Builders of small CNC machines need an AC servo motor to turn a ball screw or a belt-driven spindle. It must follow a separate drive closely, run all day in coolant spray, and bolt to the 130 mm servo face that their machines already have. A screw axis is started and stopped constantly, so the rotor must be light to accelerate. No holding brake is wanted. We expect to sell 20,000 a year.

| Need | Target or limit |
|---|---|
| Output | 1.0 kW: 4.0 N m at 2500 rpm, continuous; 12 N m peak |
| Supply from the drive | three-phase 220 V; 4 A rated, 12 A peak |
| Feedback | 2500 lines a turn, with index and commutation tracks, 5 V |
| Shaft load | 600 N across, 34 mm ahead of the mounting face, with 300 N along the shaft either way |
| Bearing life | 8,000 h at those loads and 2500 rpm |
| Rotor inertia | at most 10 kg cm² |
| Length behind the mounting face | at most 180 mm |
| Reach of the capped connectors from the axis | at most 125 mm; other sides stay within the 130 mm square |
| Mass | at most 7.5 kg |
| Surroundings | IP65; air to 40 °C; bolted to metal equal to a 400 × 400 × 20 mm aluminium plate |
| Cost to make | at most US$100, with feedback device and connectors |

Fixed interfaces: pilot 110 h7, 5 mm high; four M8 bolts on a 145 mm circle, put in from either side; shaft 22 h6, reaching 57 mm ahead of the mounting face, with a 6 × 6 × 40 key. The machine's cables end in size 28 round plugs, one with 4 contacts and one with 15.

---

**What the shaft asks for**

4.0 N m at 2500 rpm is 4.0 × 262 rad/s = 1047 W, so the rating is consistent. The awkward limits are length and inertia, because they pull the rotor in opposite directions: torque goes with diameter squared times length, and inertia nearly with diameter to the fourth.

I settle on a 72 mm stator bore and a 45 mm stack. A 60 mm bore would need 45 × (72/60)² = 65 mm of stack, and the motor would be 183 mm long. An 80 mm bore needs only 36 mm, but rotor inertia rises to about 10.5 kg cm². At 72 mm I add up 4.7 for the core, 2.2 for the magnets, 0.6 for the balance rings and 0.7 for shaft and tape: 8.2 kg cm².

The magnets are neodymium, 4 mm thick at the crown. Ferrite gives about a third of the flux and would need three times the stack. Eight poles face twelve teeth, each with its own coil. Overlapping coils would have end turns some 25 mm high; these stand 9.4 mm off the iron, which saves about 30 mm over both ends. Twelve slots and eight poles cog every 15 degrees, so the magnets lie in two rows turned 7.5 degrees against each other.

**Turns between two limits**

With an estimated 0.93 T in the gap, a pole carries 0.74 mWb. Four coils of 58 turns in series then link 232 × 0.866 × 0.966 × 0.74 mWb, about 0.14 Wb. That gives roughly 1.2 N m an ampere cold, and 73 V between lines per 1000 rpm, or 183 V at rated speed. Seventy turns would reach 220 V and leave the drive nothing to push current with. Fifty would miss 4 N m at 4 A. With hot magnets, iron loss and seal drag, I estimate 1.0 N m an ampere at the shaft. That barely reaches 4 N m, so a test must settle it.

The wire is 0.85 mm, so 4 A is 7 A/mm². A phase is 32 m long and has 1.0 ohm.

Both cores are stacks of ninety 0.5 mm electrical steel sheets. The cost limit decides how they are cut: the slug from the stator's bore is the blank for the rotor sheet, so the rotor takes no strip of its own. The rotor's keyway sits 3.75 degrees off a pole. Two packs of 45, one turned over, give the 7.5 degree skew from one punched shape. One nylon moulding likewise insulates both ends of the stator.

**Getting heat out without losing the stator**

The housing is extruded 6063, sawn to 87.5 mm. A die-cast barrel would need draft along its whole length and conducts heat less well. The extrusion gives grooved faces and four open corners where the M8 bolts pass behind the flange.

The stator is 120 mm across and its tight seat 119.9. Aluminium outgrows steel by about 11 × 10⁻⁶ per kelvin, so a 0.1 mm shrink lets go after 76 K, near 96 °C. A warm housing can come close to that. I therefore keep the tight seat to the front 22 mm, where it centres the stack, and fill a 0.1 mm gap behind it with epoxy. Peak torque is 12 / 0.06 = 200 N over 8,500 mm², or 0.024 MPa. A pin just behind the tight seat finds a notch in the stack before the hot housing can grab it.

**Two bearings, one of them fixed**

The bearings' centres are 88 mm apart, and the side load hangs 44 mm ahead of the front one. The front bearing takes 600 × 132/88 = 900 N and the rear 300 N. A 22 mm shaft end needs a 25 mm bore in front. With 300 N of thrust and 90 N of preload, a 6205 (14 kN) sees about 1.17 kN and lasts (14/1.17)³ million turns, about 11,400 h. The thinner 6005 falls short of 8,000 h.

The front outer ring is pressed into aluminium by 0.02 mm, which is gone after a 35 K rise. A steel retainer therefore clamps it against a shoulder. The 6204 at the rear floats against a wave washer, so a warm shaft can grow; an O-ring in its seat stops the outer ring from creeping.

The shaft is C45, which can be hardened under the seal. Its bending moment peaks at 600 × 44 = 26.4 N m in the front bearing, which is 17 MPa on 25 mm. Four times that, for the notch of the circlip's groove, is about 70 MPa; C45 bears some 250 in reversed bending. At 12 N m the key presses on its hub at about 13 MPa.

**Ends, feedback and water**

Front flange, rear shield, encoder cover and connector pedestal are A380 die castings. At 20,000 a year the dies pay, and only faces, fits and holes are machined. The castings need draft, even walls and 0.5 mm of stock for turning, so their thick places are cored out.

The encoder is a bought optical unit on a 1:10 taper at the shaft's tail. Bolted down rigidly, it would put shaft run-out and heat growth into its own small bearings. A spring plate with three curved arms holds it against turning and lets it move a little.

A lip seal closes the shaft, with its spring side out toward the coolant. O-rings seal both spigots and flat gaskets the other joints. Foam lies under cover and pedestal; metal washers and a cast pad set its squeeze, so the screws clamp metal on metal and the joints also carry the earth.

Three 1 mm² leads are tied to the rear insulator's rim, clear of the rotor, and pass through a grommet into the pedestal. Their slack is coiled there, so the power receptacle can be lifted for soldering. The encoder's screened lead is 150 mm long and lies in one flat loop under the cover, so it can be plugged in with the cover held beside the motor.

**Putting it together**

The wound, varnished stator goes into the hot housing from the rear. Leads and power receptacle are fitted while both ends are open. The rotor is pressed into the flange's bearing, then flange and rotor go in together. Shield, encoder and cover follow. Direct current in the winding holds the rotor while the encoder is set.

The seal comes out from the front and the encoder from the rear. The stator is bonded in, so it is replaced together with its housing.

**Against the brief**

- Output: to be tested. I estimate 4.1 N m at 4 A and a little over 12 N m at 12 A.
- Supply: to be tested with the torque. The winding's own voltage is 183 V at rated speed, which leaves 37 V for resistance and inductance. At 12 A resistance takes 21 V, so the inductance must be worked out to find the top speed for peak torque.
- Feedback: met by the bought encoder: 2500 lines, index and commutation, 5 V.
- Shaft load: met, about 70 MPa at the notch against 250; the 300 N of thrust is held both ways, on the shaft by collar and circlip, in the flange by shoulder and retainer, which clamps with at least 0.7 kN.
- Bearing life: met by calculation, 11,400 h against 8,000.
- Inertia: met, 8.2 kg cm² against 10.
- Length: met, 163 mm against 180.
- Connector reach: met, 111 mm with caps on, against 125. The other sides stay within 130 mm.
- Mass: estimated at 6.8 kg; to be weighed.
- IP65: to be tested.
- Continuous duty in 40 °C air: to be tested on the brief's plate. I estimate 118 °C in the winding against 130 °C for its nylon insulators.
- Cost: not costed; it must be priced against US$100 before release. The shared strip, the common end moulding and the die castings serve it.
- Interfaces: met. Pilot 110 × 5 mm, bolt circle 145 mm, shaft 22 × 57 mm, key 6 × 6 × 40 and both size 28 receptacles are as given; no brake is fitted.

The thin spots are the torque margin and the 12 K of winding margin. If either fails its test, stack length and turns must be set anew. There is no temperature sensor, so the drive's overload trip is the only guard against overheating. That stays open: no contact is free for a sensor, so the buyer must be asked whether the trip follows the winding's heat.

design.py (build123d, millimetres) builds the pieces and their assembly, and ends with product, the parts list, where each made piece names the folder of its shop programs. Its other words: bodies: what moves as one, the first standing still; joins: how the copies of a body hold; joints: a tree, each at 0 in the pose drawn; loose: taken away before the rest moves; flexible: thin and springy; cables: drawn only; order: each copy with the way it comes from, and how far; show: about six seconds of the product at work; stands: false if it is held, hung or bolted down; mounted: what a wall, door or bench holds; part_of: the larger machine; in_place: wound, tied or threaded where it sits; yearly: how many are made in a year; spec: the ratings, loads, sizes and flows of such a product; drives: what moves each axis; tools: tool points with their payload. Part 1 of 2:

FILE: design.py
"""AC servo motor, 130 frame: 1.0 kW, 220 V, 4.0 N m, 2500 rpm, with a 2500 line encoder."""
import functools
import math

from build123d import *


# Round pieces are built about their own Z axis, with +Z to the rear and the receptacles at -X.
# A name that ends in _AT is a distance behind the mounting face.

# Frame
FRAME = 130
HALF = FRAME / 2
FLANGE_T = 14.5
HOUSING_L = 87.5
SHIELD_T = 11
BODY_L = 163
SHIELD_AT = FLANGE_T + HOUSING_L
SIDES = (0, 90, 180, 270)
PLUG_SIDE = 180
STOCK = 0.5  # on the faces of die castings that are machined
DRAFT_OUT, DRAFT_POCKET, DRAFT_JOINT, DRAFT_RECESS = 1.25, 3.5, 3, 8
ROOT_R = 1.2  # inside corners of die castings
JOINT_RIM, JOINT_LAND, CORNER_FLOOR, FIELD_FROM, FIELD_SLANT, BOSS_D = 2.3, 1.2, 4, 30.7, 34, 15  # the pockets in the joint faces; the housing's end shuts those beside the spigots
SAVER_XY, SAVER_D = (50.5, 37.3), 4  # cored beside each screw, so that the corners are sound
SLIM_SAVER_R, SLIM_SAVER_W, SLIM_SAVER_ARC, SLIM_SAVER_DEPTH = 62, 2.4, (13, 26), 6.5  # curved slots between the spigot and the floors of the deep grooves
LEAD_IN = 0.5
GASKET_T, FOAM_T, GASKET_GAP = 1, 1.2, 0.8  # rubber and closed-cell foam as cut, and both as squeezed
PITCH = {3: 0.5, 4: 0.7, 5: 0.8, 6: 1}
CLEARANCE = {3: 3.4, 4: 4.5, 5: 5.5}
DRILL_POINT = 140

# Front flange: the standard face of the 130 servo frame, pilot 110 h7, four M8 bolts on a 145 circle
FLANGE_R = 9
PILOT_D, PILOT_H = 110, 5
BOLT_PCD, BOLT_D, BOLT_MOUTH_D = 145, 9, 11.5
RECESS_D, HUB_D, RECESS_DEPTH = 100.5, 69.5, 4.5
RIB_W, RIB_SUNK, RIB_R, RIB_ROOT_R, RECESS_EDGE_R = 3, 0.5, 1.3, 0.5, 0.5
FLANGE_FLOOR, FLANGE_RIB_TOP, FLANGE_RIBS = 2.5, 10, 8
FRONT_BOSS_D, FRONT_SEAT_GRIP = 58, 0.02  # the bearing's seat is N6
SEAL_OD, SEAL_W, SEAL_AT = 40, 5, 0.3
WEB_BORE, WEB_RELIEF_D, WEB_RELIEF = 36, 44, 0.5
TIE_XY = (58.5, 35.3)  # the M5 screws that hold flange and shield to the housing
TIE_M, TIE_L, TIE_SINK_D = 5, 16, 10.5
TIE_SINK_FRONT, TIE_SINK_REAR = 6.5, 5.5
TIE_TAP, TIE_DRILL = 12.5, 15.5

# Spigots and their O-rings
SPIGOT_L, SPIGOT_WALL, SPIGOT_PLAY = 5.5, 3, 0.04
CORD, CORD_GROOVE_W, CORD_GROOVE_DEPTH, CORD_FROM_FACE = 1.5, 2.1, 1.15, 2.8

# Housing
FACE_W, CHANNEL_R, CORNER_R, FIN_R = 84, 64.5, 1, 0.5
GROOVE_W, GROOVE_FIRST, GROOVE_PITCH = 3, 7, 5
GROOVE_DEPTHS = (1.5, 2, 3, 4.5, 6, 2.5, 2.5)  # from the middle of a face outward
LAND_W = 41  # free of grooves, for the nameplate and the pedestal
FLUTE_W, FLUTE_DEPTH, FLUTES = 2, 1.5, (53, 57, 61)  # in the walls of the corner channels
# The stator is shrunk in and bonded. The tight seat centres its front half; behind that, epoxy fills a gap of 0.1 a side.
# The epoxy cures with the housing at 150 C, so the bond stays squeezed, and carries torque and heat, at any working temperature.
FRONT_BORE, STATOR_BORE, REAR_BORE, TIGHT_L = 119, 119.9, 120.2, 22
LEAD_HOLE_D, LEAD_HOLE_AT = 15, 88
PIN_D, PIN_L, PIN_AT, PIN_GRIP, PIN_MOUTH_D = 4, 8, 56, 0.02, 4.6  # pressed flush first; it finds the stack's notch before the tight seat begins

# Bearings: bore, outside, width, shoulder of the inner ring
FRONT_BEARING, FRONT_BEARING_AT = (25, 52, 15, 33.6), 2.5
REAR_BEARING, REAR_BEARING_AT = (20, 47, 14, 28.6), 91
SHAFT_CLIP_T, SHAFT_CLIP_GROOVE, SHAFT_CLIP_SLOT = 1.2, 23.9, 1.3  # DIN 471
WAVE_OD, WAVE_ID, WAVE_T, WAVE_H = 46.6, 39.2, 0.6, 2.2  # 3.3 high when free, so 90 N as fitted
FRONT_BEARING_END = FRONT_BEARING_AT + FRONT_BEARING[2]
REAR_BEARING_END = REAR_BEARING_AT + REAR_BEARING[2]
# The front outer ring stands RETAINER_NIP proud of its boss, so the retainer clamps it with 0.7 to 1.9 kN, hot or cold
RETAINER_D, RETAINER_BORE, RETAINER_T, RETAINER_NIP = 72, 45, 2, 0.2
RETAINER_PCD, RETAINER_TAP, RETAINER_DRILL = 62, 7.5, 9.5
FRONT_BOSS_TOP = FRONT_BEARING_END - RETAINER_NIP
CREEP_GROOVE_D, CREEP_AT = 49.5, REAR_BEARING_AT + REAR_BEARING[2] / 2  # an O-ring keeps the floating outer ring from creeping

# Rear shield, from its joint face
SHIELD_CORNER_R, SHIELD_EDGE_R = 2, 1.6
SHIELD_FLOOR, SHIELD_RIB_TOP = 7, 1
REAR_BOSS_D, REAR_BOSS_TOP, REAR_SEAT_PLAY = 56, -12, 0.02
SHIELD_BORE, SHIELD_DISH_D, SHIELD_DISH = 30, 52, 9.5
SEAT_D, SEAT_H = 70, 2.5  # centres the cover
STANDOFF_H = 1.5  # three stand-offs on the seat carry the ears of the encoder's spring plate; its arms stand free both ways
REAR_SEAT_FLOOR = REAR_BEARING_END + WAVE_H - SHIELD_AT
SEAT_AT = SHIELD_AT + SHIELD_T + SEAT_H + STANDOFF_H
SCREW_BOSS_D, SCREW_BOSS_TOP = 9, -2

# Stator: 12 slots
SHEET_T, SHEETS, STACK_AT = 0.5, 90, 30
STACK_L = SHEETS * SHEET_T
STACK_END, STACK_MID = STACK_AT + STACK_L, STACK_AT + STACK_L / 2
STATOR_D, STATOR_ID, SLOTS = 120, 72, 12
SLOT_PITCH = 360 // SLOTS
TOOTH_W, SLOT_MOUTH, SLOT_SHOE, SLOT_FLOOR, SLOT_R = 10, 3, 37.5, 53.3, 1.5
NOTCH_W, NOTCH_DEPTH = 4.1, 3.3
COIL_FROM, COIL_TO, COIL_GAP = 38.9, 50.7, 1.2  # 58 turns of 0.85 mm wire on each tooth; two gaps are the winding needle's lane

# Insulation. Each end insulator is a half bobbin: its skirts line the slots, wrap under the teeth's shoes and lap those of the other.
# Creepage from wire to iron is 3.4 past the wedge, 3.5 through the lap and over 3 at the ends; 250 V asks for 2.5.
INSULATOR_T, INSULATOR_ID, INSULATOR_D, INSULATOR_EDGE_R = 3, 73, 112, 1
SKIRT_T, SKIRT_PLAY, SKIRT_DRAFT, SKIRT_MOUTH = 0.8, 0.05, 0.5, 3.2
LAP_L, LAP_GAP, LAP_END_PLAY = 3, 0.04, 0.3
SKIRT_L = (STACK_L - LAP_L - LAP_END_PLAY) / 2
LINING = SKIRT_PLAY + SKIRT_L * math.tan(math.radians(SKIRT_DRAFT)) + SKIRT_T  # from the iron to the wire
WEDGE_L, WEDGE_W, WEDGE_T = 50, 7.8, 0.5
RIM_ID, RIM_T, RIM_H = 108, 1.6, 10
LIP_FROM, LIP_T, LIP_W, LIP_H = 37.2, 1.5, 9, 9
EYES, EYE_W, EYE_BRIDGE = (120, 150), 3.5, 3  # in the rim, for the ties of the phase leads
STRAP_W, STRAP_T, STRAP_HEAD = 2.5, 1, (5, 4.7, 3.6)
LEAD_D, LINK_D, SIGNAL_LEAD_D = 1.8, 1.3, 4.5  # links and tails are the coils' wire in glass sleeves
LEAD_R, LEAD_PITCH = RIM_ID / 2 + 0.9, LEAD_D + 0.05
SPLICE_L, SPLICE_W, SPLICE_T, SPLICE_R = 9, 5, 4, 47.3
PHASE_TEETH, STAR_TOOTH = (30, 60, 90), 210  # the first coils of V, U and W, and the coil under the star point

# Rotor: 8 poles, north and south in turn, in two rows
# Each row lies on a bonded pack of 45 sheets. The keyway is half of ROW_TURN off a pole, so one pack turned over gives the skew.
CORE_D, CORE_BORE, POLES, ROW_TURN = 62, 30, 8, 7.5
CORE_KEYWAY_PLAY, CORE_KEYWAY_ROOM = 0.04, 0.3
RIDGE_W, RIDGE_H, RIDGE_R = 1.5, 0.8, 0.3
MAGNET_T, MAGNET_EDGE_T, MAGNET_SPAN, GLUE_T = 4, 1.4, 42, 0.05
MAGNET_L, MAGNET_SEAT = STACK_L / 2, CORE_D / 2 + GLUE_T
WRAP_T = 0.3  # tape of 0.15, half lapped: the magnetic gap is 0.95, the running gap 0.65, and 0.5 where the tape's ends lap
RING_D, RING_T, RING_HOLES, RING_HOLE_D, RING_PCD = 62, 3, 12, 5, 46

# Shaft: end 22 h6 with a DIN 6885 A key 6 x 6 x 40
SHAFT_D, SHAFT_OUT, SHOULDER_AT = 22, 57, -7
KEY_W, KEY_L, KEY_DEPTH, KEY_AT, KEY_TURN = 6, 40, 3.5, -34, 150
KEYWAY_W = KEY_W - 0.02  # P9
KEYS = [(KEY_AT, SHAFT_D), (STACK_MID, CORE_BORE)]  # the second key clocks and drives both packs
TRACK_D, TRACK_FROM, TRACK_TO = 24.9, -4.4, -1.2  # the seal's track lies within 25 h11 and clears the bearing's bore; its lead-in rises from the 22 end at under 30 degrees, ISO 6194
END_M, END_TAP, END_DRILL, END_MOUTH_D = 6, 14, 18, 7.5
SEAT_OVER, KNURL_OVER = 0.01, 0.06  # k5 under the bearings; over the bore of the core
COLLAR_D, BACK_D, TAIL_D = 33, 26, 14
COLLAR_END, KNURL_END = STACK_AT - RING_T, STACK_END + RING_T + 2
JOURNAL_END, TAIL_END = REAR_BEARING_END + 1, SEAT_AT + 0.5
RELIEF_W, RELIEF_DEPTH = 2, 0.3
TAPER_D, TAPER, TAPER_AT, SHAFT_END = 9, 1 / 10, SEAT_AT + 2.5, SEAT_AT + 13.5  # the encoder's 1:10 taper
TAIL_M, TAIL_TAP, TAIL_DRILL, TAIL_MOUTH_D = 4, 9, 12, 4.6
GUARD_WALL, GUARD_L, GUARD_DRAFT, GUARD_PLAY = 0.9, 49.5, 0.5, 0.25
GUARD_RIB_D, GUARD_RIB_L, GUARD_GRIP = 1.2, 20, 0.6  # three ribs inside grip the shaft

# Encoder cover, from its joint face
COVER_AT = SHIELD_AT + SHIELD_T + GASKET_GAP
COVER_L = BODY_L - COVER_AT
COVER_D, COVER_WALL, COVER_EDGE_R = 74, 3, 1.5  # at the closed end
COVER_BASE, COVER_BASE_T, COVER_BASE_R = 84, 5, 8
COVER_FIN_T, COVER_FIN_PITCH, COVER_FIN_END_AT = 1.8, 5.5, 150
COVER_FIN_FLOOR, COVER_FIN_DRAFT = 34, 0.9
COVER_FINS = {0: 7, 90: 11, 270: 11}  # side: count
COVER_M, COVER_SCREW_L, COVER_TAP, COVER_DRILL = 4, 12, 8, 10.5
COVER_SCREWS = [(x, side * y) for x, y in [(-34, 34), (35, 30)] for side in (1, -1)]  # the far pair is closer, so cover and gasket fit one way only
COVER_PILOT_PLAY, COVER_PILOT_L = 0.1, 3
SPACER_D, SPACER_BORE = 9, 4.3  # ISO 7089 washers in the gasket's holes set its squeeze
NECK_W, NECK_OUT, NECK_AT, NECK_R = 39.5, 50, 139, 3  # the pedestal of the feedback receptacle
NECK_CHANNEL_W, NECK_WALL = 23, 4
NECK_TOP = NECK_AT - COVER_AT + NECK_W / 2

# Power pedestal, from its foot
PEDESTAL_AT, PEDESTAL_W, PEDESTAL_H, PEDESTAL_R, PEDESTAL_DRAFT = 82, 41, 22, 4, 1.5
PEDESTAL_ROOM, PEDESTAL_FLOOR, PEDESTAL_BOSS_D = 33, 2.8, 8
PAD_W, PAD_R, PAD_PLAY = 32, 2, 1  # the pad stands on the housing, inside the gasket
FOOT_SCREW_XY, PEG_Y, PEG_D, PEG_L, PEG_HOLE_D, PEG_HOLE = (6, 11.3), 12, 3, 3, 3.2, 3.5
EARTH_X, EARTH_M, EARTH_L = -8, 4, 10
LUG_D, LUG_T, LUG_NECK, LUG_BARREL_D, LUG_BARREL_L, LUG_TILT = 8, 0.8, 5, 3.2, 4, 45
LOCK_WASHER_BORE, LOCK_WASHER_D, LOCK_WASHER_T = 4.1, 7, 1.2  # DIN 7980
GROMMET_HOLE, GROMMET_BORE, GROMMET_D, GROMMET_GAP, GROMMET_LIP = 10, 7, 14, 1.5, 2
PEDESTAL_OUT = HALF + GASKET_GAP
GROMMET_X = LEAD_HOLE_AT - PEDESTAL_AT

# Receptacles: size 28 shells with a square flange, holes 31 apart
SOCKET_W, SOCKET_T, SOCKET_R, SOCKET_HOLES = 39, 3, 4, 31
SHELL_D, SHELL_H, SHELL_BORE = 31, 17.5, 26
SHELL_RELIEF_D, SHELL_RELIEF_W = 29.4, 1.6  # the relief behind that thread traps the ring of the cap's tether
SOCKET_BACK_D, SOCKET_BACK, SOCKET_CUTOUT, CUP_L, CONTACT_L = 26, 4, 28, 4, 12
POWER_PIN_D, POWER_PIN_R, SIGNAL_PIN_D = 3, 6, 1.5
SEMS_M, SEMS_L, SEMS_WASHERS, SEMS_TAP, SEMS_DRILL, SEMS_BOSS_D = 3, 10, 1.3, 6.5, 8.5, 7
TOOTHED_D, TOOTHED_T, TOOTHED_TEETH = 6, 0.8, 9  # the lower rear screw's washer bites through the shell's paint
POWER_OUT = PEDESTAL_OUT + PEDESTAL_H + GASKET_GAP
SIGNAL_OUT = NECK_OUT + GASKET_GAP

# Dust caps, from the receptacle's flange
CAP_D, CAP_T, CAP_EDGE_R = 38, 2, 0.5
CAP_DISHES = [(32, 0.25), (27, 0.6)]  # diameter and depth of the two steps in its top
CAP_SKIRT_D, CAP_SKIRT_FROM, CAP_GRIP = 33.5, 4.5, 0.7
TAB_W, TAB_OUT = 9, 26
TETHER_W, TETHER_T, TETHER_OUT, TETHER_R, TETHER_RING_D = 7, 1.4, 28.3, 7.5, 33.5  # 32 long; the cap is off the shell at 31
CAP_TURNS = (6, 2)

# Nameplate
PLATE_L, PLATE_W, PLATE_T, PLATE_R, PLATE_AT = 50, 30, 0.2, 2, 35.5

# Encoder, from its seat on the shield
ENCODER_D, ENCODER_H, ENCODER_WALL = 48, 31, 1
ENCODER_FOOT, ENCODER_BASE_TOP = 1.5, 14
ENCODER_HUB_D, ENCODER_HUB_TOP, ENCODER_HUB_SEAT = 14, 23, 18.5
DISC_D, DISC_T, DISC_Z = 36, 1, 16
BOARD_D, BOARD_T, BOARD_Z = 44, 1.6, 21
SPRING_T, SPRING_PCD, SPRING_SWING, SPRING_EAR_W = 0.3, 60, 16, 8
SPRING_ARM_R, SPRING_ARM_W, SPRING_ARM_SPAN = 27.5, 2, 98  # three curved arms: 0.5 N/mm along the axis either way, 250 N/mm across it, 300 N m a radian round it
ENCODER_SCREWS, ENCODER_TURN = (60, 180, 300), 240
ENCODER_TAP, ENCODER_DRILL = 9.5, 11.5
PLUG_R, PLUG_L, PLUG_W, PLUG_H, PLUG_NOSE = 16, 11.5, 6, 6, 5

BOLTS = [(BOLT_PCD / 2 * math.cos(math.radians(a + 45)), BOLT_PCD / 2 * math.sin(math.radians(a + 45))) for a in SIDES]
TIES, SAVERS = [[(b, a), (-a, b), (-b, -a), (a, -b)] for a, b in (TIE_XY, SAVER_XY)]
DOWN = (Align.CENTER, Align.CENTER, Align.MAX)
UP = (Align.CENTER, Align.CENTER, Align.MIN)


def tan(degrees):
    return math.tan(math.radians(degrees))


def turned(x, y, degrees):
    c, s = math.cos(math.radians(degrees)), math.sin(math.radians(degrees))
    return x * c - y * s, x * s + y * c


def corners(x, y):
    return [(x, y), (-x, y), (-x, -y), (x, -y)]


def rounded_outline(points):
    """A face through corners (x, y), or (x, y, radius) where they are rounded."""
    with BuildSketch() as outline:
        with BuildLine():
            Polyline(*[p[:2] for p in points], close=True)
        make_face()
        for x, y, radius in (p for p in points if len(p) == 3):
            fillet(outline.vertices().sort_by_distance((x, y, 0))[0], radius)
    return outline.sketch


def half_section(points):
    """The section through (radius, z) that is revolved about Z."""
    return Plane.XZ * rounded_outline(points)


def facing(z):
    """The plane at z that looks toward the front."""
    return Plane(origin=(0, 0, z), x_dir=(1, 0, 0), z_dir=(0, 0, -1))


def cored(face, depth, draft, root=ROOT_R):
    """The room that a die's core takes up, along the face's normal: drafted walls and a round root."""
    with BuildPart() as room:
        extrude(face, depth, taper=draft)
        fillet(room.faces().sort_by(Axis(face.center(), face.normal_at()))[-1].edges(), root)
    return room.part


def sectors(inner_d, outer_d, ribs, first):
    """The fields between a hub, a rim and the ribs that join them."""
    with BuildSketch() as fields:
        Circle(outer_d / 2)
        Circle(inner_d / 2, mode=Mode.SUBTRACT)
        with PolarLocations(outer_d / 2, ribs, first):
            Rectangle(outer_d, RIB_W, mode=Mode.SUBTRACT)
        fillet(fields.vertices(), 2)
    return fields.sketch


def corner_fields(spigot_d):
    """Four pockets that are cored out of a joint face, where the housing's end is solid: outside the deep grooves, under the shallow ones."""
    edge, land = HALF - GROOVE_DEPTHS[-1] - JOINT_LAND, spigot_d / 2 + JOINT_LAND
    near, far = FIELD_FROM, FACE_W / 2 - FLUTE_DEPTH - JOINT_LAND
    cos, sin = turned(1, 0, FIELD_SLANT)
    with BuildSketch() as fields:
        with PolarLocations(0, 4):
            add(rounded_outline([(x, y, 1.3) for x, y in [((land - near * sin) / cos, near), (edge, near), (edge, far), ((land - far * sin) / cos, far)]]))
    return fields.sketch


def slim_savers(more=()):
    """The curved slots on both halves of each side of a joint face; more gives further arcs."""
    near, far = SLIM_SAVER_ARC
    with BuildSketch() as slots:
        for start, end in [(near, far), (-far, -near), *more]:
            with PolarLocations(0, 4):
                SlotArc(Edge.make_circle(SLIM_SAVER_R, start_angle=start, end_angle=end), SLIM_SAVER_W)
    return slots.sketch


def tapped(size, thread, drill):
    """A blind tapped hole from z = 0 down: the thread at its major diameter, then the tap drill and its point."""
    core = (size - PITCH[size]) / 2
    with BuildPart() as hole:
        revolve(half_section([(0, 0), (size / 2, 0), (size / 2, -thread), (core, -thread), (core, -drill), (0, -drill - core / tan(DRILL_POINT / 2))]), Axis.Z)
    return hole.part


def spigot_profile(bore, face, way):
    """(radius, z) along a spigot from its root at the joint face to its tip, with the O-ring's groove."""
    r, floor = (bore - SPIGOT_PLAY) / 2, bore / 2 - CORD_GROOVE_DEPTH
    near, far = CORD_FROM_FACE - CORD_GROOVE_W / 2, CORD_FROM_FACE + CORD_GROOVE_W / 2
    return [(x, face + way * z) for x, z in [(r, 0), (r, near), (floor, near), (floor, far), (r, far), (r, SPIGOT_L - LEAD_IN), (r - LEAD_IN, SPIGOT_L)]]


# Front flange

def flange_bore():
    """(radius, z) through the hub from the front: the seal's seat, the web, the bearing's seat."""
    seal, web, seat = SEAL_OD / 2, WEB_BORE / 2, (FRONT_BEARING[1] - FRONT_SEAT_GRIP) / 2
    relief = FRONT_BEARING_AT - WEB_RELIEF
    return [(seal + 1, -PILOT_H), (seal, -PILOT_H + 1), (seal, SEAL_AT), (web, SEAL_AT), (web, relief), (WEB_RELIEF_D / 2, relief),
            (WEB_RELIEF_D / 2, FRONT_BEARING_AT), (seat, FRONT_BEARING_AT), (seat, FRONT_BOSS_TOP - LEAD_IN), (seat + LEAD_IN, FRONT_BOSS_TOP)]


def retainer_screws():
    """On every second rib round the bearing's boss."""
    return [turned(RETAINER_PCD / 2, 0, a + 180 / FLANGE_RIBS) for a in SIDES]


def lug_fields():
    """The pockets round the bolts' bosses in the back of the corners."""
    with BuildSketch() as fields:
        RectangleRounded(FRAME - 2 * JOINT_RIM, FRAME - 2 * JOINT_RIM, FLANGE_R - JOINT_RIM)
        Rectangle(FRAME, FACE_W, mode=Mode.SUBTRACT)
        Rectangle(FACE_W, FRAME, mode=Mode.SUBTRACT)
        Circle(BOLT_PCD / 2 - 2, mode=Mode.SUBTRACT)
        with Locations(*BOLTS):
            Circle(BOSS_D / 2, mode=Mode.SUBTRACT)
        fillet([v for v in fields.vertices() if min(abs(v.X), abs(v.Y)) < HALF - FLANGE_R - 1], 1.3)
    return fields.sketch


def recess_rib():
    """A round-backed rib along X across the pilot's recess."""
    top, floor = RIB_SUNK - PILOT_H, RECESS_DEPTH - PILOT_H
    back, foot = RIB_W / 2, RIB_W / 2 + (floor - top) * tan(DRAFT_RECESS)
    section = rounded_outline([(-back, top, RIB_R), (back, top, RIB_R), (foot, floor), (-foot, floor)])
    with BuildPart() as rib:
        extrude(Plane.YZ.offset(HUB_D / 2 - 1) * section, (RECESS_D - HUB_D) / 2 + 2, dir=(1, 0, 0))
    return rib.part


@functools.cache
def flange_casting():
    back, tip, top = FLANGE_T + STOCK, FLANGE_T + SPIGOT_L, FRONT_BOSS_TOP + STOCK
    spigot, boss, pilot = FRONT_BORE / 2, FRONT_BOSS_D / 2, PILOT_D / 2 + STOCK
    rim = spigot - SPIGOT_WALL
    seal, web, seat = SEAL_OD / 2 - STOCK, WEB_BORE / 2 - STOCK, FRONT_BEARING[1] / 2 - STOCK
    hub, recess, floor, lean = HUB_D / 2, RECESS_D / 2, RECESS_DEPTH - PILOT_H, RECESS_DEPTH * tan(DRAFT_RECESS)
    with BuildPart() as casting:
        with BuildSketch(facing(back)):
            RectangleRounded(FRAME, FRAME, FLANGE_R)
        extrude(amount=back + STOCK, taper=DRAFT_OUT)
        revolve(half_section([(0, -PILOT_H), (pilot - 0.1, -PILOT_H), (pilot + 0.15, 0), (0, 0)]), Axis.Z)
        revolve(half_section([(0, FLANGE_T), (spigot + STOCK + 0.1, FLANGE_T), (spigot + STOCK - 0.15, tip), (0, tip)]), Axis.Z)
        # the room for the end turns, and the bearing's boss in it
        revolve(half_section([(0, FLANGE_RIB_TOP), (rim - 0.4, FLANGE_RIB_TOP), (rim, tip), (0, tip)]), Axis.Z, mode=Mode.SUBTRACT)
        revolve(half_section([(0, FLANGE_RIB_TOP), (boss + 0.5, FLANGE_RIB_TOP), (boss, top), (0, top)]), Axis.Z)
        for field in (facing(FLANGE_RIB_TOP) * sectors(FRONT_BOSS_D + 1, 2 * rim - 0.8, FLANGE_RIBS, 180 / FLANGE_RIBS)).faces():
            add(cored(field, FLANGE_RIB_TOP - FLANGE_FLOOR, DRAFT_POCKET), mode=Mode.SUBTRACT)
        with Locations(*[(x, y, FLANGE_FLOOR) for x, y in retainer_screws()]):
            Cone(SEMS_BOSS_D / 2 + 0.1, SEMS_BOSS_D / 2 - 0.3, top - FLANGE_FLOOR, align=UP)
        for field in corner_fields(FRONT_BORE).faces() + lug_fields().faces():
            add(cored(Pos(0, 0, back) * -field, back - CORNER_FLOOR, DRAFT_JOINT, 0.6), mode=Mode.SUBTRACT)
        # the recess in the pilot, with four ribs on the diagonals
        revolve(half_section([(hub, -PILOT_H), (recess, -PILOT_H), (recess - lean, floor, ROOT_R), (hub + lean, floor, ROOT_R)]), Axis.Z, mode=Mode.SUBTRACT)
        fillet(casting.edges(Select.LAST).group_by(Axis.Z)[0], RECESS_EDGE_R)
        with PolarLocations(0, 4, 45):
            add(recess_rib())
        fillet(casting.edges(Select.NEW), RIB_ROOT_R)
        # the cored bore
        revolve(half_section([(0, -PILOT_H), (seal + 0.25, -PILOT_H), (seal - 0.2, SEAL_AT - STOCK), (web, SEAL_AT - STOCK), (web - 0.1, SEAL_AT + STOCK),
                              (web + 0.1, FRONT_BEARING_AT + STOCK), (seat - 0.3, FRONT_BEARING_AT + STOCK), (seat + 0.3, top), (0, top)]), Axis.Z, mode=Mode.SUBTRACT)
        # cored leads for the bolt holes and the screws' counterbores
        with Locations(*[(x, y, -STOCK) for x, y in BOLTS]):
            Cone(BOLT_D / 2 - 0.3, BOLT_D / 2 - 1, back + STOCK, align=UP, mode=Mode.SUBTRACT)
        with Locations(*[(x, y, -STOCK) for x, y in TIES]):
            Cone(TIE_SINK_D / 2 - 0.4, TIE_SINK_D / 2 - 0.9, TIE_SINK_FRONT, align=UP, mode=Mode.SUBTRACT)
            Cone(TIE_M / 2 + 0.1, TIE_M / 2 - 0.6, back + STOCK, align=UP, mode=Mode.SUBTRACT)
        with Locations(*[(x, y, back) for x, y in SAVERS]):
            Cone(SAVER_D / 2 - 0.6, SAVER_D / 2, back - CORNER_FLOOR, align=DOWN, mode=Mode.SUBTRACT)
        add([cored(field, SLIM_SAVER_DEPTH, DRAFT_JOINT, 0.6) for field in (facing(back) * slim_savers([(42, 48)])).faces()], mode=Mode.SUBTRACT)  # and one inside each bolt
    return casting.part


def make_front_flange():
    pilot = PILOT_D / 2
    with BuildPart() as flange:
        add(flange_casting())
        # mounting face and pilot
        revolve(half_section([(pilot - LEAD_IN, -PILOT_H), (pilot, -PILOT_H + LEAD_IN), (pilot, 0), (FRAME, 0), (FRAME, -PILOT_H)]), Axis.Z, mode=Mode.SUBTRACT)
        # joint face and spigot
        revolve(half_section([*spigot_profile(FRONT_BORE, FLANGE_T, 1), (FRAME, FLANGE_T + SPIGOT_L), (FRAME, FLANGE_T)]), Axis.Z, mode=Mode.SUBTRACT)
        revolve(half_section([(0, -PILOT_H), *flange_bore(), (0, FRONT_BOSS_TOP)]), Axis.Z, mode=Mode.SUBTRACT)
        # the retainer's face and threads
        with Locations((0, 0, FRONT_BOSS_TOP)):
            Cylinder(RETAINER_D / 2, 2 * STOCK, align=UP, mode=Mode.SUBTRACT)
            with Locations(*retainer_screws()):
                add(tapped(SEMS_M, RETAINER_TAP, RETAINER_DRILL), mode=Mode.SUBTRACT)
        with Locations(*[Location((x, y, 0), (180, 0, 0)) for x, y in BOLTS]):
            CounterSinkHole(BOLT_D / 2, BOLT_MOUTH_D / 2, 2 * FLANGE_T, 90)
        with Locations(*[Location((x, y, 0), (180, 0, 0)) for x, y in TIES]):
            CounterBoreHole(CLEARANCE[TIE_M] / 2, TIE_SINK_D / 2, TIE_SINK_FRONT, 2 * FLANGE_T)
    return flange.part


def make_bearing_retainer():
    with BuildPart() as retainer:
        with BuildSketch():
            Circle(RETAINER_D / 2)
            Circle(RETAINER_BORE / 2, mode=Mode.SUBTRACT)
            with Locations(*retainer_screws()):
                Circle(CLEARANCE[SEMS_M] / 2, mode=Mode.SUBTRACT)
        extrude(amount=RETAINER_T)
    return retainer.part


# Housing

def grooves(side):
    """(across, depth) of the grooves in one face of the housing."""
    spots = [(GROOVE_FIRST + k * GROOVE_PITCH, depth) for k, depth in enumerate(GROOVE_DEPTHS)]
    return [(way * y, depth) for y, depth in spots for way in (1, -1) if side != PLUG_SIDE or y > LAND_W / 2]


@functools.cache
def frame_outline(grooved):
    """The cross that housing and shield share, with a channel in each corner for the mounting bolts."""
    with BuildSketch() as outline:
        Rectangle(FRAME, FACE_W)
        Rectangle(FACE_W, FRAME)
        Circle(CHANNEL_R)
        fillet(outline.vertices(), CORNER_R if grooved else SHIELD_CORNER_R)
        if grooved:
            with Locations(*[Location((*turned(HALF - depth, y, side), 0), side) for side in SIDES for y, depth in grooves(side)]):
                Rectangle(2 * max(GROOVE_DEPTHS), GROOVE_W, align=(Align.MIN, Align.CENTER), mode=Mode.SUBTRACT)
            with Locations(*[Location((*turned(x, way * FACE_W / 2, side), 0), side) for side in SIDES for x in FLUTES for way in (1, -1)]):
                Rectangle(FLUTE_W, 2 * FLUTE_DEPTH, mode=Mode.SUBTRACT)
            ends = [tuple(v) for e in outline.edges().filter_by(GeomType.CIRCLE) for v in e.vertices()]
            fillet([v for v in outline.vertices() if tuple(v) not in ends], FIN_R)
    return outline.sketch


def housing_bore():
    """(radius, z) through the housing from its front end: the stator's step, its tight seat, and the bonded seat that also takes the shield."""
    front, tight, rear, step = FRONT_BORE / 2, STATOR_BORE / 2, REAR_BORE / 2, STACK_AT - FLANGE_T
    return [(front + LEAD_IN, 0), (front, 1.2), (front, step), (tight, step), (tight, step + TIGHT_L), (rear, step + TIGHT_L + LEAD_IN), (rear, HOUSING_L - 1.2), (rear + LEAD_IN, HOUSING_L)]


def land_holes():
    """(distance behind the mounting face, across) of the holes under the pedestal: its screws, its pegs, the earth screw."""
    return [(PEDESTAL_AT + x, y) for x, y in corners(*FOOT_SCREW_XY)], [(PEDESTAL_AT, PEG_Y), (PEDESTAL_AT, -PEG_Y)], [(PEDESTAL_AT + EARTH_X, 0)]


def make_housing():
    land = Plane(origin=(-HALF, 0, -FLANGE_T), x_dir=(0, 0, 1), z_dir=(-1, 0, 0))
    screws, pegs, earth = land_holes()
    with BuildPart() as housing:
        extrude(frame_outline(True), HOUSING_L, dir=(0, 0, 1))
        revolve(half_section([(0, 0), *housing_bore(), (0, HOUSING_L)]), Axis.Z, mode=Mode.SUBTRACT)
        with Locations(*[(x, y, HOUSING_L) for x, y in TIES], *[Location((x, y, 0), (180, 0, 0)) for x, y in TIES]):
            add(tapped(TIE_M, TIE_TAP, TIE_DRILL), mode=Mode.SUBTRACT)
        # holes in the land
        for spots, d, depth in [([(LEAD_HOLE_AT, 0)], LEAD_HOLE_D, 10), ([(PIN_AT, 0)], PIN_D - PIN_GRIP, 10), (screws, SEMS_M, 10), (earth, EARTH_M, 10), (pegs, PEG_HOLE_D, PEG_HOLE)]:
            with BuildSketch(land):
                with Locations(*spots):
                    Circle(d / 2)
            extrude(amount=-depth, mode=Mode.SUBTRACT)
        with Locations(land):
            with Locations((PIN_AT, 0)):
                Cone(0, PIN_MOUTH_D / 2, PIN_MOUTH_D / 2, align=DOWN, mode=Mode.SUBTRACT)
    return housing.part


# Rear shield

def shield_bore():
    """(radius, z) through the boss from the front: the floating bearing's seat and the shaft's way."""
    seat = (REAR_BEARING[1] + REAR_SEAT_PLAY) / 2
    return [(seat + LEAD_IN, REAR_BOSS_TOP), (seat, REAR_BOSS_TOP + LEAD_IN), (seat, REAR_SEAT_FLOOR), (SHIELD_BORE / 2 - 1, REAR_SEAT_FLOOR)]


def encoder_screws():
    return [turned(SPRING_PCD / 2, 0, a) for a in ENCODER_SCREWS]


@functools.cache
def shield_casting():
    back, top = SHIELD_T + STOCK, SHIELD_T + SEAT_H
    spigot, boss, ring = REAR_BORE / 2, REAR_BOSS_D / 2, SEAT_D / 2 + STOCK
    rim, seat, way = spigot - SPIGOT_WALL, REAR_BEARING[1] / 2 - STOCK, SHIELD_BORE / 2
    with BuildPart() as casting:
        extrude(Plane.XY.offset(-STOCK) * frame_outline(False), back + STOCK, taper=DRAFT_OUT)
        fillet(casting.faces().sort_by(Axis.Z)[-1].edges(), SHIELD_EDGE_R)
        revolve(half_section([(0, -SPIGOT_L), (spigot + STOCK - 0.15, -SPIGOT_L), (spigot + STOCK + 0.1, 0), (0, 0)]), Axis.Z)
        revolve(half_section([(0, SHIELD_T), (ring + 0.1, SHIELD_T), (ring - 0.1, top), (0, top)]), Axis.Z)
        with Locations(*[(x, y, top) for x, y in encoder_screws()]):
            Cone(SEMS_BOSS_D / 2 + 0.2, SEMS_BOSS_D / 2, STANDOFF_H + STOCK, align=UP)
        # the room for the winding's connections, and the bearing's boss in it
        revolve(half_section([(0, -SPIGOT_L), (rim, -SPIGOT_L), (rim - 0.4, SHIELD_RIB_TOP), (0, SHIELD_RIB_TOP)]), Axis.Z, mode=Mode.SUBTRACT)
        revolve(half_section([(0, REAR_BOSS_TOP), (boss, REAR_BOSS_TOP), (boss + 0.5, SHIELD_RIB_TOP), (0, SHIELD_RIB_TOP)]), Axis.Z)
        for field in (Plane.XY.offset(SHIELD_RIB_TOP) * sectors(REAR_BOSS_D + 1, 2 * rim - 0.8, 4, 45)).faces():
            add(cored(field, SHIELD_FLOOR - SHIELD_RIB_TOP, DRAFT_POCKET), mode=Mode.SUBTRACT)
        for fields, depth in [(corner_fields(REAR_BORE), back - CORNER_FLOOR), (slim_savers(), SLIM_SAVER_DEPTH)]:
            add([cored(Pos(0, 0, -STOCK) * field, depth, DRAFT_JOINT, 0.6) for field in fields.faces()], mode=Mode.SUBTRACT)
        # bosses for the screws of cover and encoder
        for spots, d in [(COVER_SCREWS, SCREW_BOSS_D), (encoder_screws(), SEMS_BOSS_D)]:
            with Locations(*[(x, y, SCREW_BOSS_TOP) for x, y in spots]):
                Cone(d / 2 - 0.6, d / 2, SHIELD_FLOOR + 1 - SCREW_BOSS_TOP, align=UP)
        # the cored bore and the dish behind it
        revolve(half_section([(0, REAR_BOSS_TOP), (seat + 0.3, REAR_BOSS_TOP), (seat - 0.3, REAR_SEAT_FLOOR - STOCK), (way, REAR_SEAT_FLOOR - STOCK), (way + 0.4, SHIELD_DISH),
                              (SHIELD_DISH_D / 2 - 0.4, SHIELD_DISH, ROOT_R), (SHIELD_DISH_D / 2, top), (0, top)]), Axis.Z, mode=Mode.SUBTRACT)
        with Locations(*[(x, y, back) for x, y in TIES]):
            Cone(TIE_SINK_D / 2 - 0.9, TIE_SINK_D / 2 - 0.4, TIE_SINK_REAR, align=DOWN, mode=Mode.SUBTRACT)
            Cone(TIE_M / 2 - 0.6, TIE_M / 2 + 0.1, back + STOCK, align=DOWN, mode=Mode.SUBTRACT)
        with Locations(*[(x, y, -STOCK) for x, y in SAVERS]):
            Cone(SAVER_D / 2, SAVER_D / 2 - 0.5, back - CORNER_FLOOR, align=UP, mode=Mode.SUBTRACT)
    return casting.part


def make_rear_shield():
    seat, top, stand = SEAT_D / 2, SHIELD_T + SEAT_H, SEAT_AT - SHIELD_AT
    with BuildPart() as shield:
        add(shield_casting())
        # joint face and spigot
        revolve(half_section([*spigot_profile(REAR_BORE, 0, -1), (FRAME, -SPIGOT_L), (FRAME, 0)]), Axis.Z, mode=Mode.SUBTRACT)
        revolve(half_section([(0, REAR_BOSS_TOP), *shield_bore(), (0, REAR_SEAT_FLOOR)]), Axis.Z, mode=Mode.SUBTRACT)
        with Locations((0, 0, CREEP_AT - SHIELD_AT)):
            Cylinder(CREEP_GROOVE_D / 2, CORD_GROOVE_W, mode=Mode.SUBTRACT)
        # the cover's face and pilot, and the tops of the encoder's stand-offs
        revolve(half_section([(0, stand), (seat - LEAD_IN, stand), (seat - LEAD_IN, top), (seat, top - LEAD_IN), (seat, SHIELD_T), (FRAME, SHIELD_T), (FRAME, stand + 1), (0, stand + 1)]),
                Axis.Z, mode=Mode.SUBTRACT)
        with Locations(*[(x, y, SHIELD_T) for x, y in TIES]):
            CounterBoreHole(CLEARANCE[TIE_M] / 2, TIE_SINK_D / 2, TIE_SINK_REAR, 2 * SHIELD_T)
        with Locations(*[(x, y, SHIELD_T) for x, y in COVER_SCREWS]):
            add(tapped(COVER_M, COVER_TAP, COVER_DRILL), mode=Mode.SUBTRACT)
        with Locations(*[(x, y, stand) for x, y in encoder_screws()]):
            add(tapped(SEMS_M, ENCODER_TAP, ENCODER_DRILL), mode=Mode.SUBTRACT)
    return shield.part


# Encoder cover

def neck_plane(out=NECK_OUT):
    """The face of the cover's pedestal, looking outward, with its x to the rear."""
    return Plane(origin=(-out, 0, NECK_AT - COVER_AT), x_dir=(0, 0, 1), z_dir=(-1, 0, 0))


def cover_room():
    """The room for the encoder, with the channel for its lead."""
    mouth, floor = SEAT_D / 2 - 0.3, COVER_L - COVER_WALL
    with BuildPart() as room:
        revolve(half_section([(0, -STOCK), (mouth, -STOCK), (mouth - floor * tan(1.4), floor, 2), (0, floor)]), Axis.Z)
        with BuildSketch(Plane.XY.offset(-STOCK), mode=Mode.PRIVATE) as channel:
            with Locations((-NECK_OUT + NECK_WALL, 0)):
                RectangleRounded(NECK_OUT / 2, NECK_CHANNEL_W + 2, 4, align=(Align.MIN, Align.CENTER))
        add(cored(channel.sketch.face(), NECK_TOP - NECK_WALL + STOCK, 1.5))
    return room.part


def cover_cutout():
    with BuildPart() as cutout:
        with Locations(neck_plane(NECK_OUT + STOCK)):
            Cone(SOCKET_CUTOUT / 2 - 0.5, SOCKET_CUTOUT / 2, 8, align=DOWN)
    return cutout.part


@functools.cache
def cover_casting():
    end, fin_top, lean = COVER_D / 2, COVER_FIN_END_AT - COVER_AT, tan(DRAFT_OUT)
    with BuildPart() as casting:
        revolve(half_section([(0, -STOCK), (end + COVER_L * lean, -STOCK), (end, COVER_L, COVER_EDGE_R), (0, COVER_L)]), Axis.Z)
        with BuildSketch(Plane.XY.offset(-STOCK)):
            RectangleRounded(COVER_BASE + 2, COVER_BASE + 2, COVER_BASE_R)
        extrude(amount=COVER_BASE_T + STOCK, taper=2 * DRAFT_OUT)
        grow = (fin_top + STOCK) * tan(COVER_FIN_DRAFT)
        with BuildSketch(Plane.XY.offset(-STOCK)):
            for side, count in COVER_FINS.items():
                with Locations(Rot(0, 0, side)):
                    with Locations(*[(COVER_BASE / 2 + grow, (k - (count - 1) / 2) * COVER_FIN_PITCH) for k in range(count)]):
                        Rectangle(COVER_BASE / 4, COVER_FIN_T + 2 * grow, align=(Align.MAX, Align.CENTER))
        extrude(amount=fin_top + STOCK, taper=COVER_FIN_DRAFT)
        with BuildSketch(Plane.XY.offset(-STOCK)):  # the outer gaps between the fins are kept shallow
            for side in (90, 270):
                with Locations(Location((*turned(COVER_FIN_FLOOR + grow, 0, side), 0), side)):
                    Rectangle(COVER_BASE / 6, (COVER_FINS[side] - 1) * COVER_FIN_PITCH + 2 * grow, align=(Align.MAX, Align.CENTER))
        extrude(amount=fin_top + STOCK, taper=COVER_FIN_DRAFT)
        # the pedestal, drawn down to the joint face
        foot, crown = NECK_W / 2 + NECK_TOP * lean, NECK_W / 2
        extrude(Plane.YZ.offset(-NECK_OUT - STOCK) * rounded_outline([(-foot, -STOCK), (foot, -STOCK), (crown, NECK_TOP, NECK_R), (-crown, NECK_TOP, NECK_R)]), NECK_OUT / 2, dir=(1, 0, 0))
        add([cover_room(), cover_cutout()], mode=Mode.SUBTRACT)
    return casting.part


def make_encoder_cover():
    pilot = (SEAT_D + COVER_PILOT_PLAY) / 2
    with BuildPart() as cover:
        add(cover_casting())
        split(bisect_by=Plane.XY)
        split(bisect_by=neck_plane(), keep=Keep.BOTTOM)
        revolve(half_section([(0, 0), (pilot + 0.3, 0), (pilot, 0.3), (pilot, COVER_PILOT_L), (0, COVER_PILOT_L)]), Axis.Z, mode=Mode.SUBTRACT)
        with Locations(*[(x, y, COVER_BASE_T) for x, y in COVER_SCREWS]):
            Hole(CLEARANCE[COVER_M] / 2, 2 * COVER_BASE_T)
        with Locations(neck_plane()):
            with GridLocations(SOCKET_HOLES, SOCKET_HOLES, 2, 2):
                add(tapped(SEMS_M, SEMS_TAP, SEMS_DRILL), mode=Mode.SUBTRACT)
    return cover.part


# Power pedestal

@functools.cache
def pedestal_casting():
    top = PEDESTAL_H + STOCK
    with BuildPart() as casting:
        with BuildSketch():
            RectangleRounded(PEDESTAL_W, PEDESTAL_W, PEDESTAL_R)
        extrude(amount=top, taper=PEDESTAL_DRAFT)
        with BuildSketch(facing(top), mode=Mode.PRIVATE) as room:
            Rectangle(PEDESTAL_ROOM, PEDESTAL_ROOM)
            with GridLocations(SOCKET_HOLES, SOCKET_HOLES, 2, 2):
                Circle(PEDESTAL_BOSS_D / 2, mode=Mode.SUBTRACT)
            fillet(room.vertices(), 1.8)
        add(cored(room.sketch.face(), top - PEDESTAL_FLOOR, 2.2, 0.8), mode=Mode.SUBTRACT)
        with BuildSketch(facing(0)):
            RectangleRounded(PAD_W, PAD_W, PAD_R)
            with Locations((GROMMET_X, 0)):
                Circle(LEAD_HOLE_D / 2, mode=Mode.SUBTRACT)
        extrude(amount=GASKET_GAP, taper=DRAFT_RECESS)
        with Locations((0, PEG_Y), (0, -PEG_Y)):
            Cone(PEG_D / 2 - 0.3, PEG_D / 2, PEG_L, align=DOWN)
        # the floor is thinned for the grommet
        with Locations((GROMMET_X, 0, GROMMET_GAP)):
            Cone(GROMMET_D / 2 + 0.2, GROMMET_D / 2 + 0.6, PEDESTAL_FLOOR, align=UP, mode=Mode.SUBTRACT)
    return casting.part


def make_power_pedestal():
    with BuildPart() as pedestal:
        add(pedestal_casting())
        split(bisect_by=Plane.XY.offset(PEDESTAL_H), keep=Keep.BOTTOM)
        with Locations(*[(x, y, PEDESTAL_H) for x, y in corners(SOCKET_HOLES / 2, SOCKET_HOLES / 2)]):
            add(tapped(SEMS_M, SEMS_TAP, SEMS_DRILL), mode=Mode.SUBTRACT)
        with Locations(*corners(*FOOT_SCREW_XY)):
            Cylinder(CLEARANCE[SEMS_M] / 2, 3 * PEDESTAL_FLOOR, mode=Mode.SUBTRACT)
        with Locations((EARTH_X, 0)):
            Cylinder(CLEARANCE[EARTH_M] / 2, 3 * PEDESTAL_FLOOR, mode=Mode.SUBTRACT)
        with Locations((GROMMET_X, 0)):
            Cylinder(GROMMET_HOLE / 2, 3 * PEDESTAL_FLOOR, mode=Mode.SUBTRACT)
    return pedestal.part


# Gaskets

def make_cover_gasket():
    with BuildPart() as gasket:
        with BuildSketch():
            RectangleRounded(COVER_BASE + 2, COVER_BASE + 2, COVER_BASE_R)
            with Locations((-NECK_OUT, 0)):
                Rectangle(NECK_OUT / 2, PEDESTAL_W, align=(Align.MIN, Align.CENTER))
            Circle(SEAT_D / 2 + 0.5, mode=Mode.SUBTRACT)
            with Locations(*COVER_SCREWS):
                Circle(SPACER_D / 2, mode=Mode.SUBTRACT)
        extrude(amount=FOAM_T)
    return gasket.part


def make_pedestal_gasket():
    with BuildPart() as gasket:
        with BuildSketch():
            RectangleRounded(PEDESTAL_W, PEDESTAL_W, PEDESTAL_R)
            RectangleRounded(PAD_W + PAD_PLAY, PAD_W + PAD_PLAY, PAD_R, mode=Mode.SUBTRACT)
        extrude(amount=FOAM_T)
    return gasket.part


def make_receptacle_gasket():
    with BuildPart() as gasket:
        with BuildSketch():
            RectangleRounded(SOCKET_W + 1.5, SOCKET_W + 1.5, SOCKET_R)
            Circle(SOCKET_CUTOUT / 2, mode=Mode.SUBTRACT)
            with GridLocations(SOCKET_HOLES, SOCKET_HOLES, 2, 2):
                Circle(CLEARANCE[SEMS_M] / 2, mode=Mode.SUBTRACT)
        extrude(amount=GASKET_T)
    return gasket.part


# Stator

def flank(along, off=0):
    """The point on a slot's upper flank at this distance along the slot's middle, off the tooth by off."""
    return along, along * tan(SLOT_PITCH / 2) - (TOOTH_W / 2 + off) / math.cos(math.radians(SLOT_PITCH / 2))


def slot_corners():
    """A slot whose middle lies along X, from its mouth round its floor."""
    upper = [(STATOR_ID / 2 - 1, SLOT_MOUTH / 2), (SLOT_SHOE, SLOT_MOUTH / 2), flank(SLOT_SHOE), (*flank(SLOT_FLOOR), SLOT_R)]
    return [(p[0], -p[1], *p[2:]) for p in upper] + upper[::-1]


def make_stator_lamination():
    with BuildPart() as lamination:
        with BuildSketch():
            Circle(STATOR_D / 2)
            Circle(STATOR_ID / 2, mode=Mode.SUBTRACT)
            with PolarLocations(0, SLOTS, SLOT_PITCH / 2):
                add(rounded_outline(slot_corners()), mode=Mode.SUBTRACT)
            with Locations((-STATOR_D / 2, 0)):
                RectangleRounded(2 * NOTCH_DEPTH, NOTCH_W, 0.3, mode=Mode.SUBTRACT)  # runs on the guide pin
        extrude(amount=SHEET_T)
    return lamination.part


def slot_room(off):
    """A slot without its mouth, off the iron by off all round."""
    shoe, floor = flank(SLOT_SHOE + off, off), flank(SLOT_FLOOR - off, off)
    return rounded_outline([(shoe[0], -shoe[1]), (floor[0], -floor[1], SLOT_R - off), (*floor, SLOT_R - off), shoe])


def skirt_room(off):
    """That room along a skirt, with its draft."""
    with BuildPart() as room:
        extrude(facing(0) * slot_room(off), SKIRT_L, taper=SKIRT_DRAFT)
    return room.part


def slot_skirt(inner_lap):
    """The wall that lines half of a slot. Its end is halved: the inner half or the outer one runs on."""
    lap = (SKIRT_T - LAP_GAP) / 2
    outside = LINING - (lap if inner_lap else SKIRT_T)
    with BuildPart() as skirt:
        add(skirt_room(SKIRT_PLAY))
        add(skirt_room(SKIRT_PLAY + SKIRT_T), mode=Mode.SUBTRACT)
        with BuildSketch(facing(-SKIRT_L)):
            add(slot_room(outside))
            add(slot_room(outside + lap), mode=Mode.SUBTRACT)
        extrude(amount=LAP_L)
        with BuildSketch(facing(0)):
            with Locations((SLOT_SHOE, 0)):
                Rectangle(4 * LINING, SKIRT_MOUTH)
        extrude(amount=SKIRT_L + LAP_L, taper=-SKIRT_DRAFT, mode=Mode.SUBTRACT)
    return skirt.part


def rim_eyes():
    """The windows under the rim's bridges; they are open through the plate."""
    with BuildPart() as eyes:
        with BuildSketch():
            with Locations(*[Location((*turned(RIM_ID / 2 - 0.2, 0, a), 0), a) for a in EYES]):
                Rectangle(2 * RIM_T, EYE_W + 0.3, align=(Align.MIN, Align.CENTER))
        extrude(amount=RIM_H - EYE_BRIDGE, taper=1)
    return eyes.part

def make_end_insulator():
    rim = RIM_ID / 2
    with BuildPart() as insulator:
        with BuildSketch():
            Circle(INSULATOR_D / 2)
            Circle(INSULATOR_ID / 2, mode=Mode.SUBTRACT)
            with PolarLocations(0, SLOTS, SLOT_PITCH / 2):
                add(slot_room(SKIRT_PLAY + SKIRT_T), mode=Mode.SUBTRACT)
            with PolarLocations(SLOT_SHOE, SLOTS, SLOT_PITCH / 2):
                Rectangle(4 * LINING, SKIRT_MOUTH, mode=Mode.SUBTRACT)
        extrude(amount=INSULATOR_T)
        top = insulator.edges().group_by(Axis.Z)[-1]
        fillet([e for e in top if COIL_FROM + 1 < Vector(e.center().X, e.center().Y).length < rim], INSULATOR_EDGE_R)
        # inner and outer laps take turns, so that the same moulding, turned over, is its own mate
        for k in (0, 1):
            with PolarLocations(0, SLOTS // 2, (k + 0.5) * SLOT_PITCH):
                add(slot_skirt(inner_lap=k == 0))
        # the rim and the lips keep the end turns off the housing and the rotor
        revolve(half_section([(rim, INSULATOR_T), (rim + RIM_T + 0.2, INSULATOR_T), (rim + RIM_T, RIM_H), (rim + 0.2, RIM_H)]), Axis.Z)
        add(rim_eyes(), mode=Mode.SUBTRACT)
        with BuildSketch(Plane.XY.offset(INSULATOR_T)):
            with PolarLocations(LIP_FROM + LIP_T / 2, SLOTS):
                Rectangle(LIP_T, LIP_W)
        extrude(amount=LIP_H - INSULATOR_T, taper=1)
    return insulator.part


def make_slot_wedge():
    with BuildPart() as wedge:
        with BuildSketch():
            RectangleRounded(WEDGE_L, WEDGE_W, 1)
        extrude(amount=WEDGE_T)
    return wedge.part


def coil_build(along):
    """How thick the winding lies on its tooth at this distance from the axis."""
    return along * tan(SLOT_PITCH / 2) - COIL_GAP - TOOTH_W / 2 - LINING


def make_coil():
    width, length = TOOTH_W + 2 * LINING, STACK_L + 2 * INSULATOR_T
    with BuildPart() as coil:
        for along in (COIL_FROM, COIL_TO):
            with BuildSketch(Plane.YZ.offset(along)):
                RectangleRounded(width + 2 * coil_build(along), length + 2 * coil_build(along), INSULATOR_EDGE_R + coil_build(along))
        loft(ruled=True)
        with BuildSketch(Plane.YZ):
            RectangleRounded(width, length, INSULATOR_EDGE_R)
        extrude(amount=STATOR_D, mode=Mode.SUBTRACT)
    return coil.part


def make_splice():
    with BuildPart() as splice:
        with BuildSketch(Plane.XZ):
            RectangleRounded(SPLICE_W, SPLICE_T, 1, align=(Align.CENTER, Align.MIN))
        extrude(amount=SPLICE_L / 2, both=True)
    return splice.part


def make_lead_tie():
    """Drawn tight round a bridge of the rim and the three leads that lie on it; z = 0 is the bridge's top."""
    high = 3 * LEAD_PITCH
    with BuildPart() as tie:
        with BuildSketch(Plane.XZ):
            with Locations((0, (high - EYE_BRIDGE) / 2)):
                RectangleRounded(LEAD_D + 2 * STRAP_T, high + EYE_BRIDGE + 2 * STRAP_T, 1.2 * STRAP_T)
                RectangleRounded(LEAD_D, high + EYE_BRIDGE, 0.2 * STRAP_T, mode=Mode.SUBTRACT)
        extrude(amount=STRAP_W / 2, both=True)
        with Locations((0, 0, high)):
            Box(*STRAP_HEAD, align=UP)
        fillet(tie.faces().sort_by(Axis.Z)[-1].edges(), STRAP_T / 3)
    return tie.part


# Rotor

def shaft_profile():
    """(radius, z) along the shaft from its output end."""
    out, front, rear = SHAFT_D / 2, (FRONT_BEARING[0] + SEAT_OVER) / 2, (REAR_BEARING[0] + SEAT_OVER) / 2
    collar, knurl, back, tail, cone = COLLAR_D / 2, (CORE_BORE + KNURL_OVER) / 2, BACK_D / 2, TAIL_D / 2, TAPER_D / 2
    return [(out - 1, -SHAFT_OUT), (out, -SHAFT_OUT + 1), (out, SHOULDER_AT),
            (TRACK_D / 2, TRACK_FROM), (TRACK_D / 2, TRACK_TO), (front, TRACK_TO + LEAD_IN),
            (front, FRONT_BEARING_END), (collar - LEAD_IN, FRONT_BEARING_END), (collar, FRONT_BEARING_END + LEAD_IN), (collar, COLLAR_END),
            (knurl, COLLAR_END), (knurl, KNURL_END - 1.5), (knurl - LEAD_IN, KNURL_END), (back, KNURL_END), (back, REAR_BEARING_AT),
            (rear, REAR_BEARING_AT), (rear, JOURNAL_END - LEAD_IN), (rear - LEAD_IN, JOURNAL_END), (tail, JOURNAL_END), (tail, TAIL_END - LEAD_IN), (tail - LEAD_IN, TAIL_END),
            (cone, TAIL_END), (cone, TAPER_AT), (cone - (SHAFT_END - TAPER_AT) * TAPER / 2, SHAFT_END)]


def shaft_grooves():
    """(from, width, floor diameter, the diameter that it is cut into): the circlip's groove and the reliefs at the shoulders."""
    return [(FRONT_BEARING_AT - SHAFT_CLIP_SLOT, SHAFT_CLIP_SLOT, SHAFT_CLIP_GROOVE, FRONT_BEARING[0]),
            *[(z, RELIEF_W, d - 2 * RELIEF_DEPTH, d) for z, d in [(FRONT_BEARING_END - RELIEF_W, FRONT_BEARING[0]), (REAR_BEARING_AT, REAR_BEARING[0])]]]


def make_shaft():
    with BuildPart() as shaft:
        revolve(half_section([(0, -SHAFT_OUT), *shaft_profile(), (0, SHAFT_END)]), Axis.Z)
        for z, width, floor, d in shaft_grooves():
            revolve(half_section([(floor / 2, z), (d, z), (d, z + width), (floor / 2, z + width)]), Axis.Z, mode=Mode.SUBTRACT)
        with BuildSketch(*[Plane(origin=(d / 2 - KEY_DEPTH, 0, at), x_dir=(0, 0, 1), z_dir=(1, 0, 0)) for at, d in KEYS]):
            SlotOverall(KEY_L, KEYWAY_W)
        extrude(amount=KEY_W, mode=Mode.SUBTRACT)
        # tapped centre holes
        for end, size, thread, drill, mouth in [(facing(-SHAFT_OUT), END_M, END_TAP, END_DRILL, END_MOUTH_D), (Plane.XY.offset(SHAFT_END), TAIL_M, TAIL_TAP, TAIL_DRILL, TAIL_MOUTH_D)]:
            with Locations(end):
                add(tapped(size, thread, drill), mode=Mode.SUBTRACT)
                Cone(0, mouth / 2, mouth / 2 / tan(30), align=DOWN, mode=Mode.SUBTRACT)
    return shaft.part


def make_rotor_lamination():
    with BuildPart() as lamination:
        with BuildSketch():
            Circle(CORE_D / 2)
            with PolarLocations(CORE_D / 2, POLES, 180 / POLES + ROW_TURN / 2):
                RectangleRounded(2 * RIDGE_H, RIDGE_W, RIDGE_R)  # the ridges space the magnets
            Circle(CORE_BORE / 2, mode=Mode.SUBTRACT)
            RectangleRounded(CORE_BORE / 2 + KEY_W - KEY_DEPTH + CORE_KEYWAY_ROOM, KEY_W + CORE_KEYWAY_PLAY, 0.3, align=(Align.MIN, Align.CENTER), mode=Mode.SUBTRACT)
        extrude(amount=SHEET_T)
    return lamination.part


def make_balance_ring():
    with BuildPart() as ring:
        with BuildSketch():
            Circle(RING_D / 2)
            Circle(CORE_BORE / 2, mode=Mode.SUBTRACT)
            with PolarLocations(RING_PCD / 2, RING_HOLES):
                Circle(RING_HOLE_D / 2, mode=Mode.SUBTRACT)  # for balancing putty
        extrude(amount=RING_T)
    return ring.part


def make_magnet():
    seat, side = MAGNET_SEAT, MAGNET_SPAN / 2
    with BuildPart() as magnet:
        with BuildSketch():
            with BuildLine():
                inner = ThreePointArc(turned(seat, 0, -side), (seat, 0), turned(seat, 0, side))
                crown = ThreePointArc(turned(seat + MAGNET_EDGE_T, 0, -side), (seat + MAGNET_T, 0), turned(seat + MAGNET_EDGE_T, 0, side))
                Line(inner @ 0, crown @ 0)
                Line(inner @ 1, crown @ 1)
            make_face()
        extrude(amount=MAGNET_L, dir=(0, 0, 1))
    return magnet.part


def make_magnet_wrap():
    with BuildPart() as wrap:
        with BuildSketch():
            Circle(MAGNET_SEAT + MAGNET_T + WRAP_T)
            Circle(MAGNET_SEAT + MAGNET_T - 2 * WRAP_T, mode=Mode.SUBTRACT)
        extrude(amount=STACK_L)
        for row in (0, 1):  # its resin beds on the crowns
            with Locations((0, 0, row * MAGNET_L)):
                with PolarLocations(0, POLES, (row - 0.5) * ROW_TURN):
                    add(make_magnet(), mode=Mode.SUBTRACT)
    return wrap.part


# Guard, caps and nameplate

def guard_section(wall):
    """The shaft with its key as the guard's mouth follows it, larger by wall."""
    grow = wall + GUARD_PLAY / 2 + GUARD_L * tan(GUARD_DRAFT)
    with BuildSketch() as section:
        Circle(SHAFT_D / 2 + grow)
        RectangleRounded(SHAFT_D / 2 + KEY_W - KEY_DEPTH + grow, KEY_W + 2 * grow, 0.6 + 0.6 * wall, align=(Align.MIN, Align.CENTER))
        fillet([v for v in section.vertices() if abs(Vector(v.X, v.Y).length - SHAFT_D / 2 - grow) < 0.01 and v.X > 0], 0.4)
    return section.sketch


def make_shaft_guard():
    with BuildPart() as guard:
        extrude(facing(GUARD_L) * guard_section(GUARD_WALL), GUARD_L + GUARD_WALL, taper=GUARD_DRAFT)
        fillet(guard.faces().sort_by(Axis.Z)[0].edges(), 0.5)
        extrude(facing(GUARD_L) * guard_section(0), GUARD_L, taper=GUARD_DRAFT, mode=Mode.SUBTRACT)
        with PolarLocations((SHAFT_D - GUARD_GRIP + GUARD_RIB_D) / 2, 3, 60):
            Cone(GUARD_RIB_D / 2, GUARD_RIB_D / 6, GUARD_RIB_L, align=UP)
    return guard.part
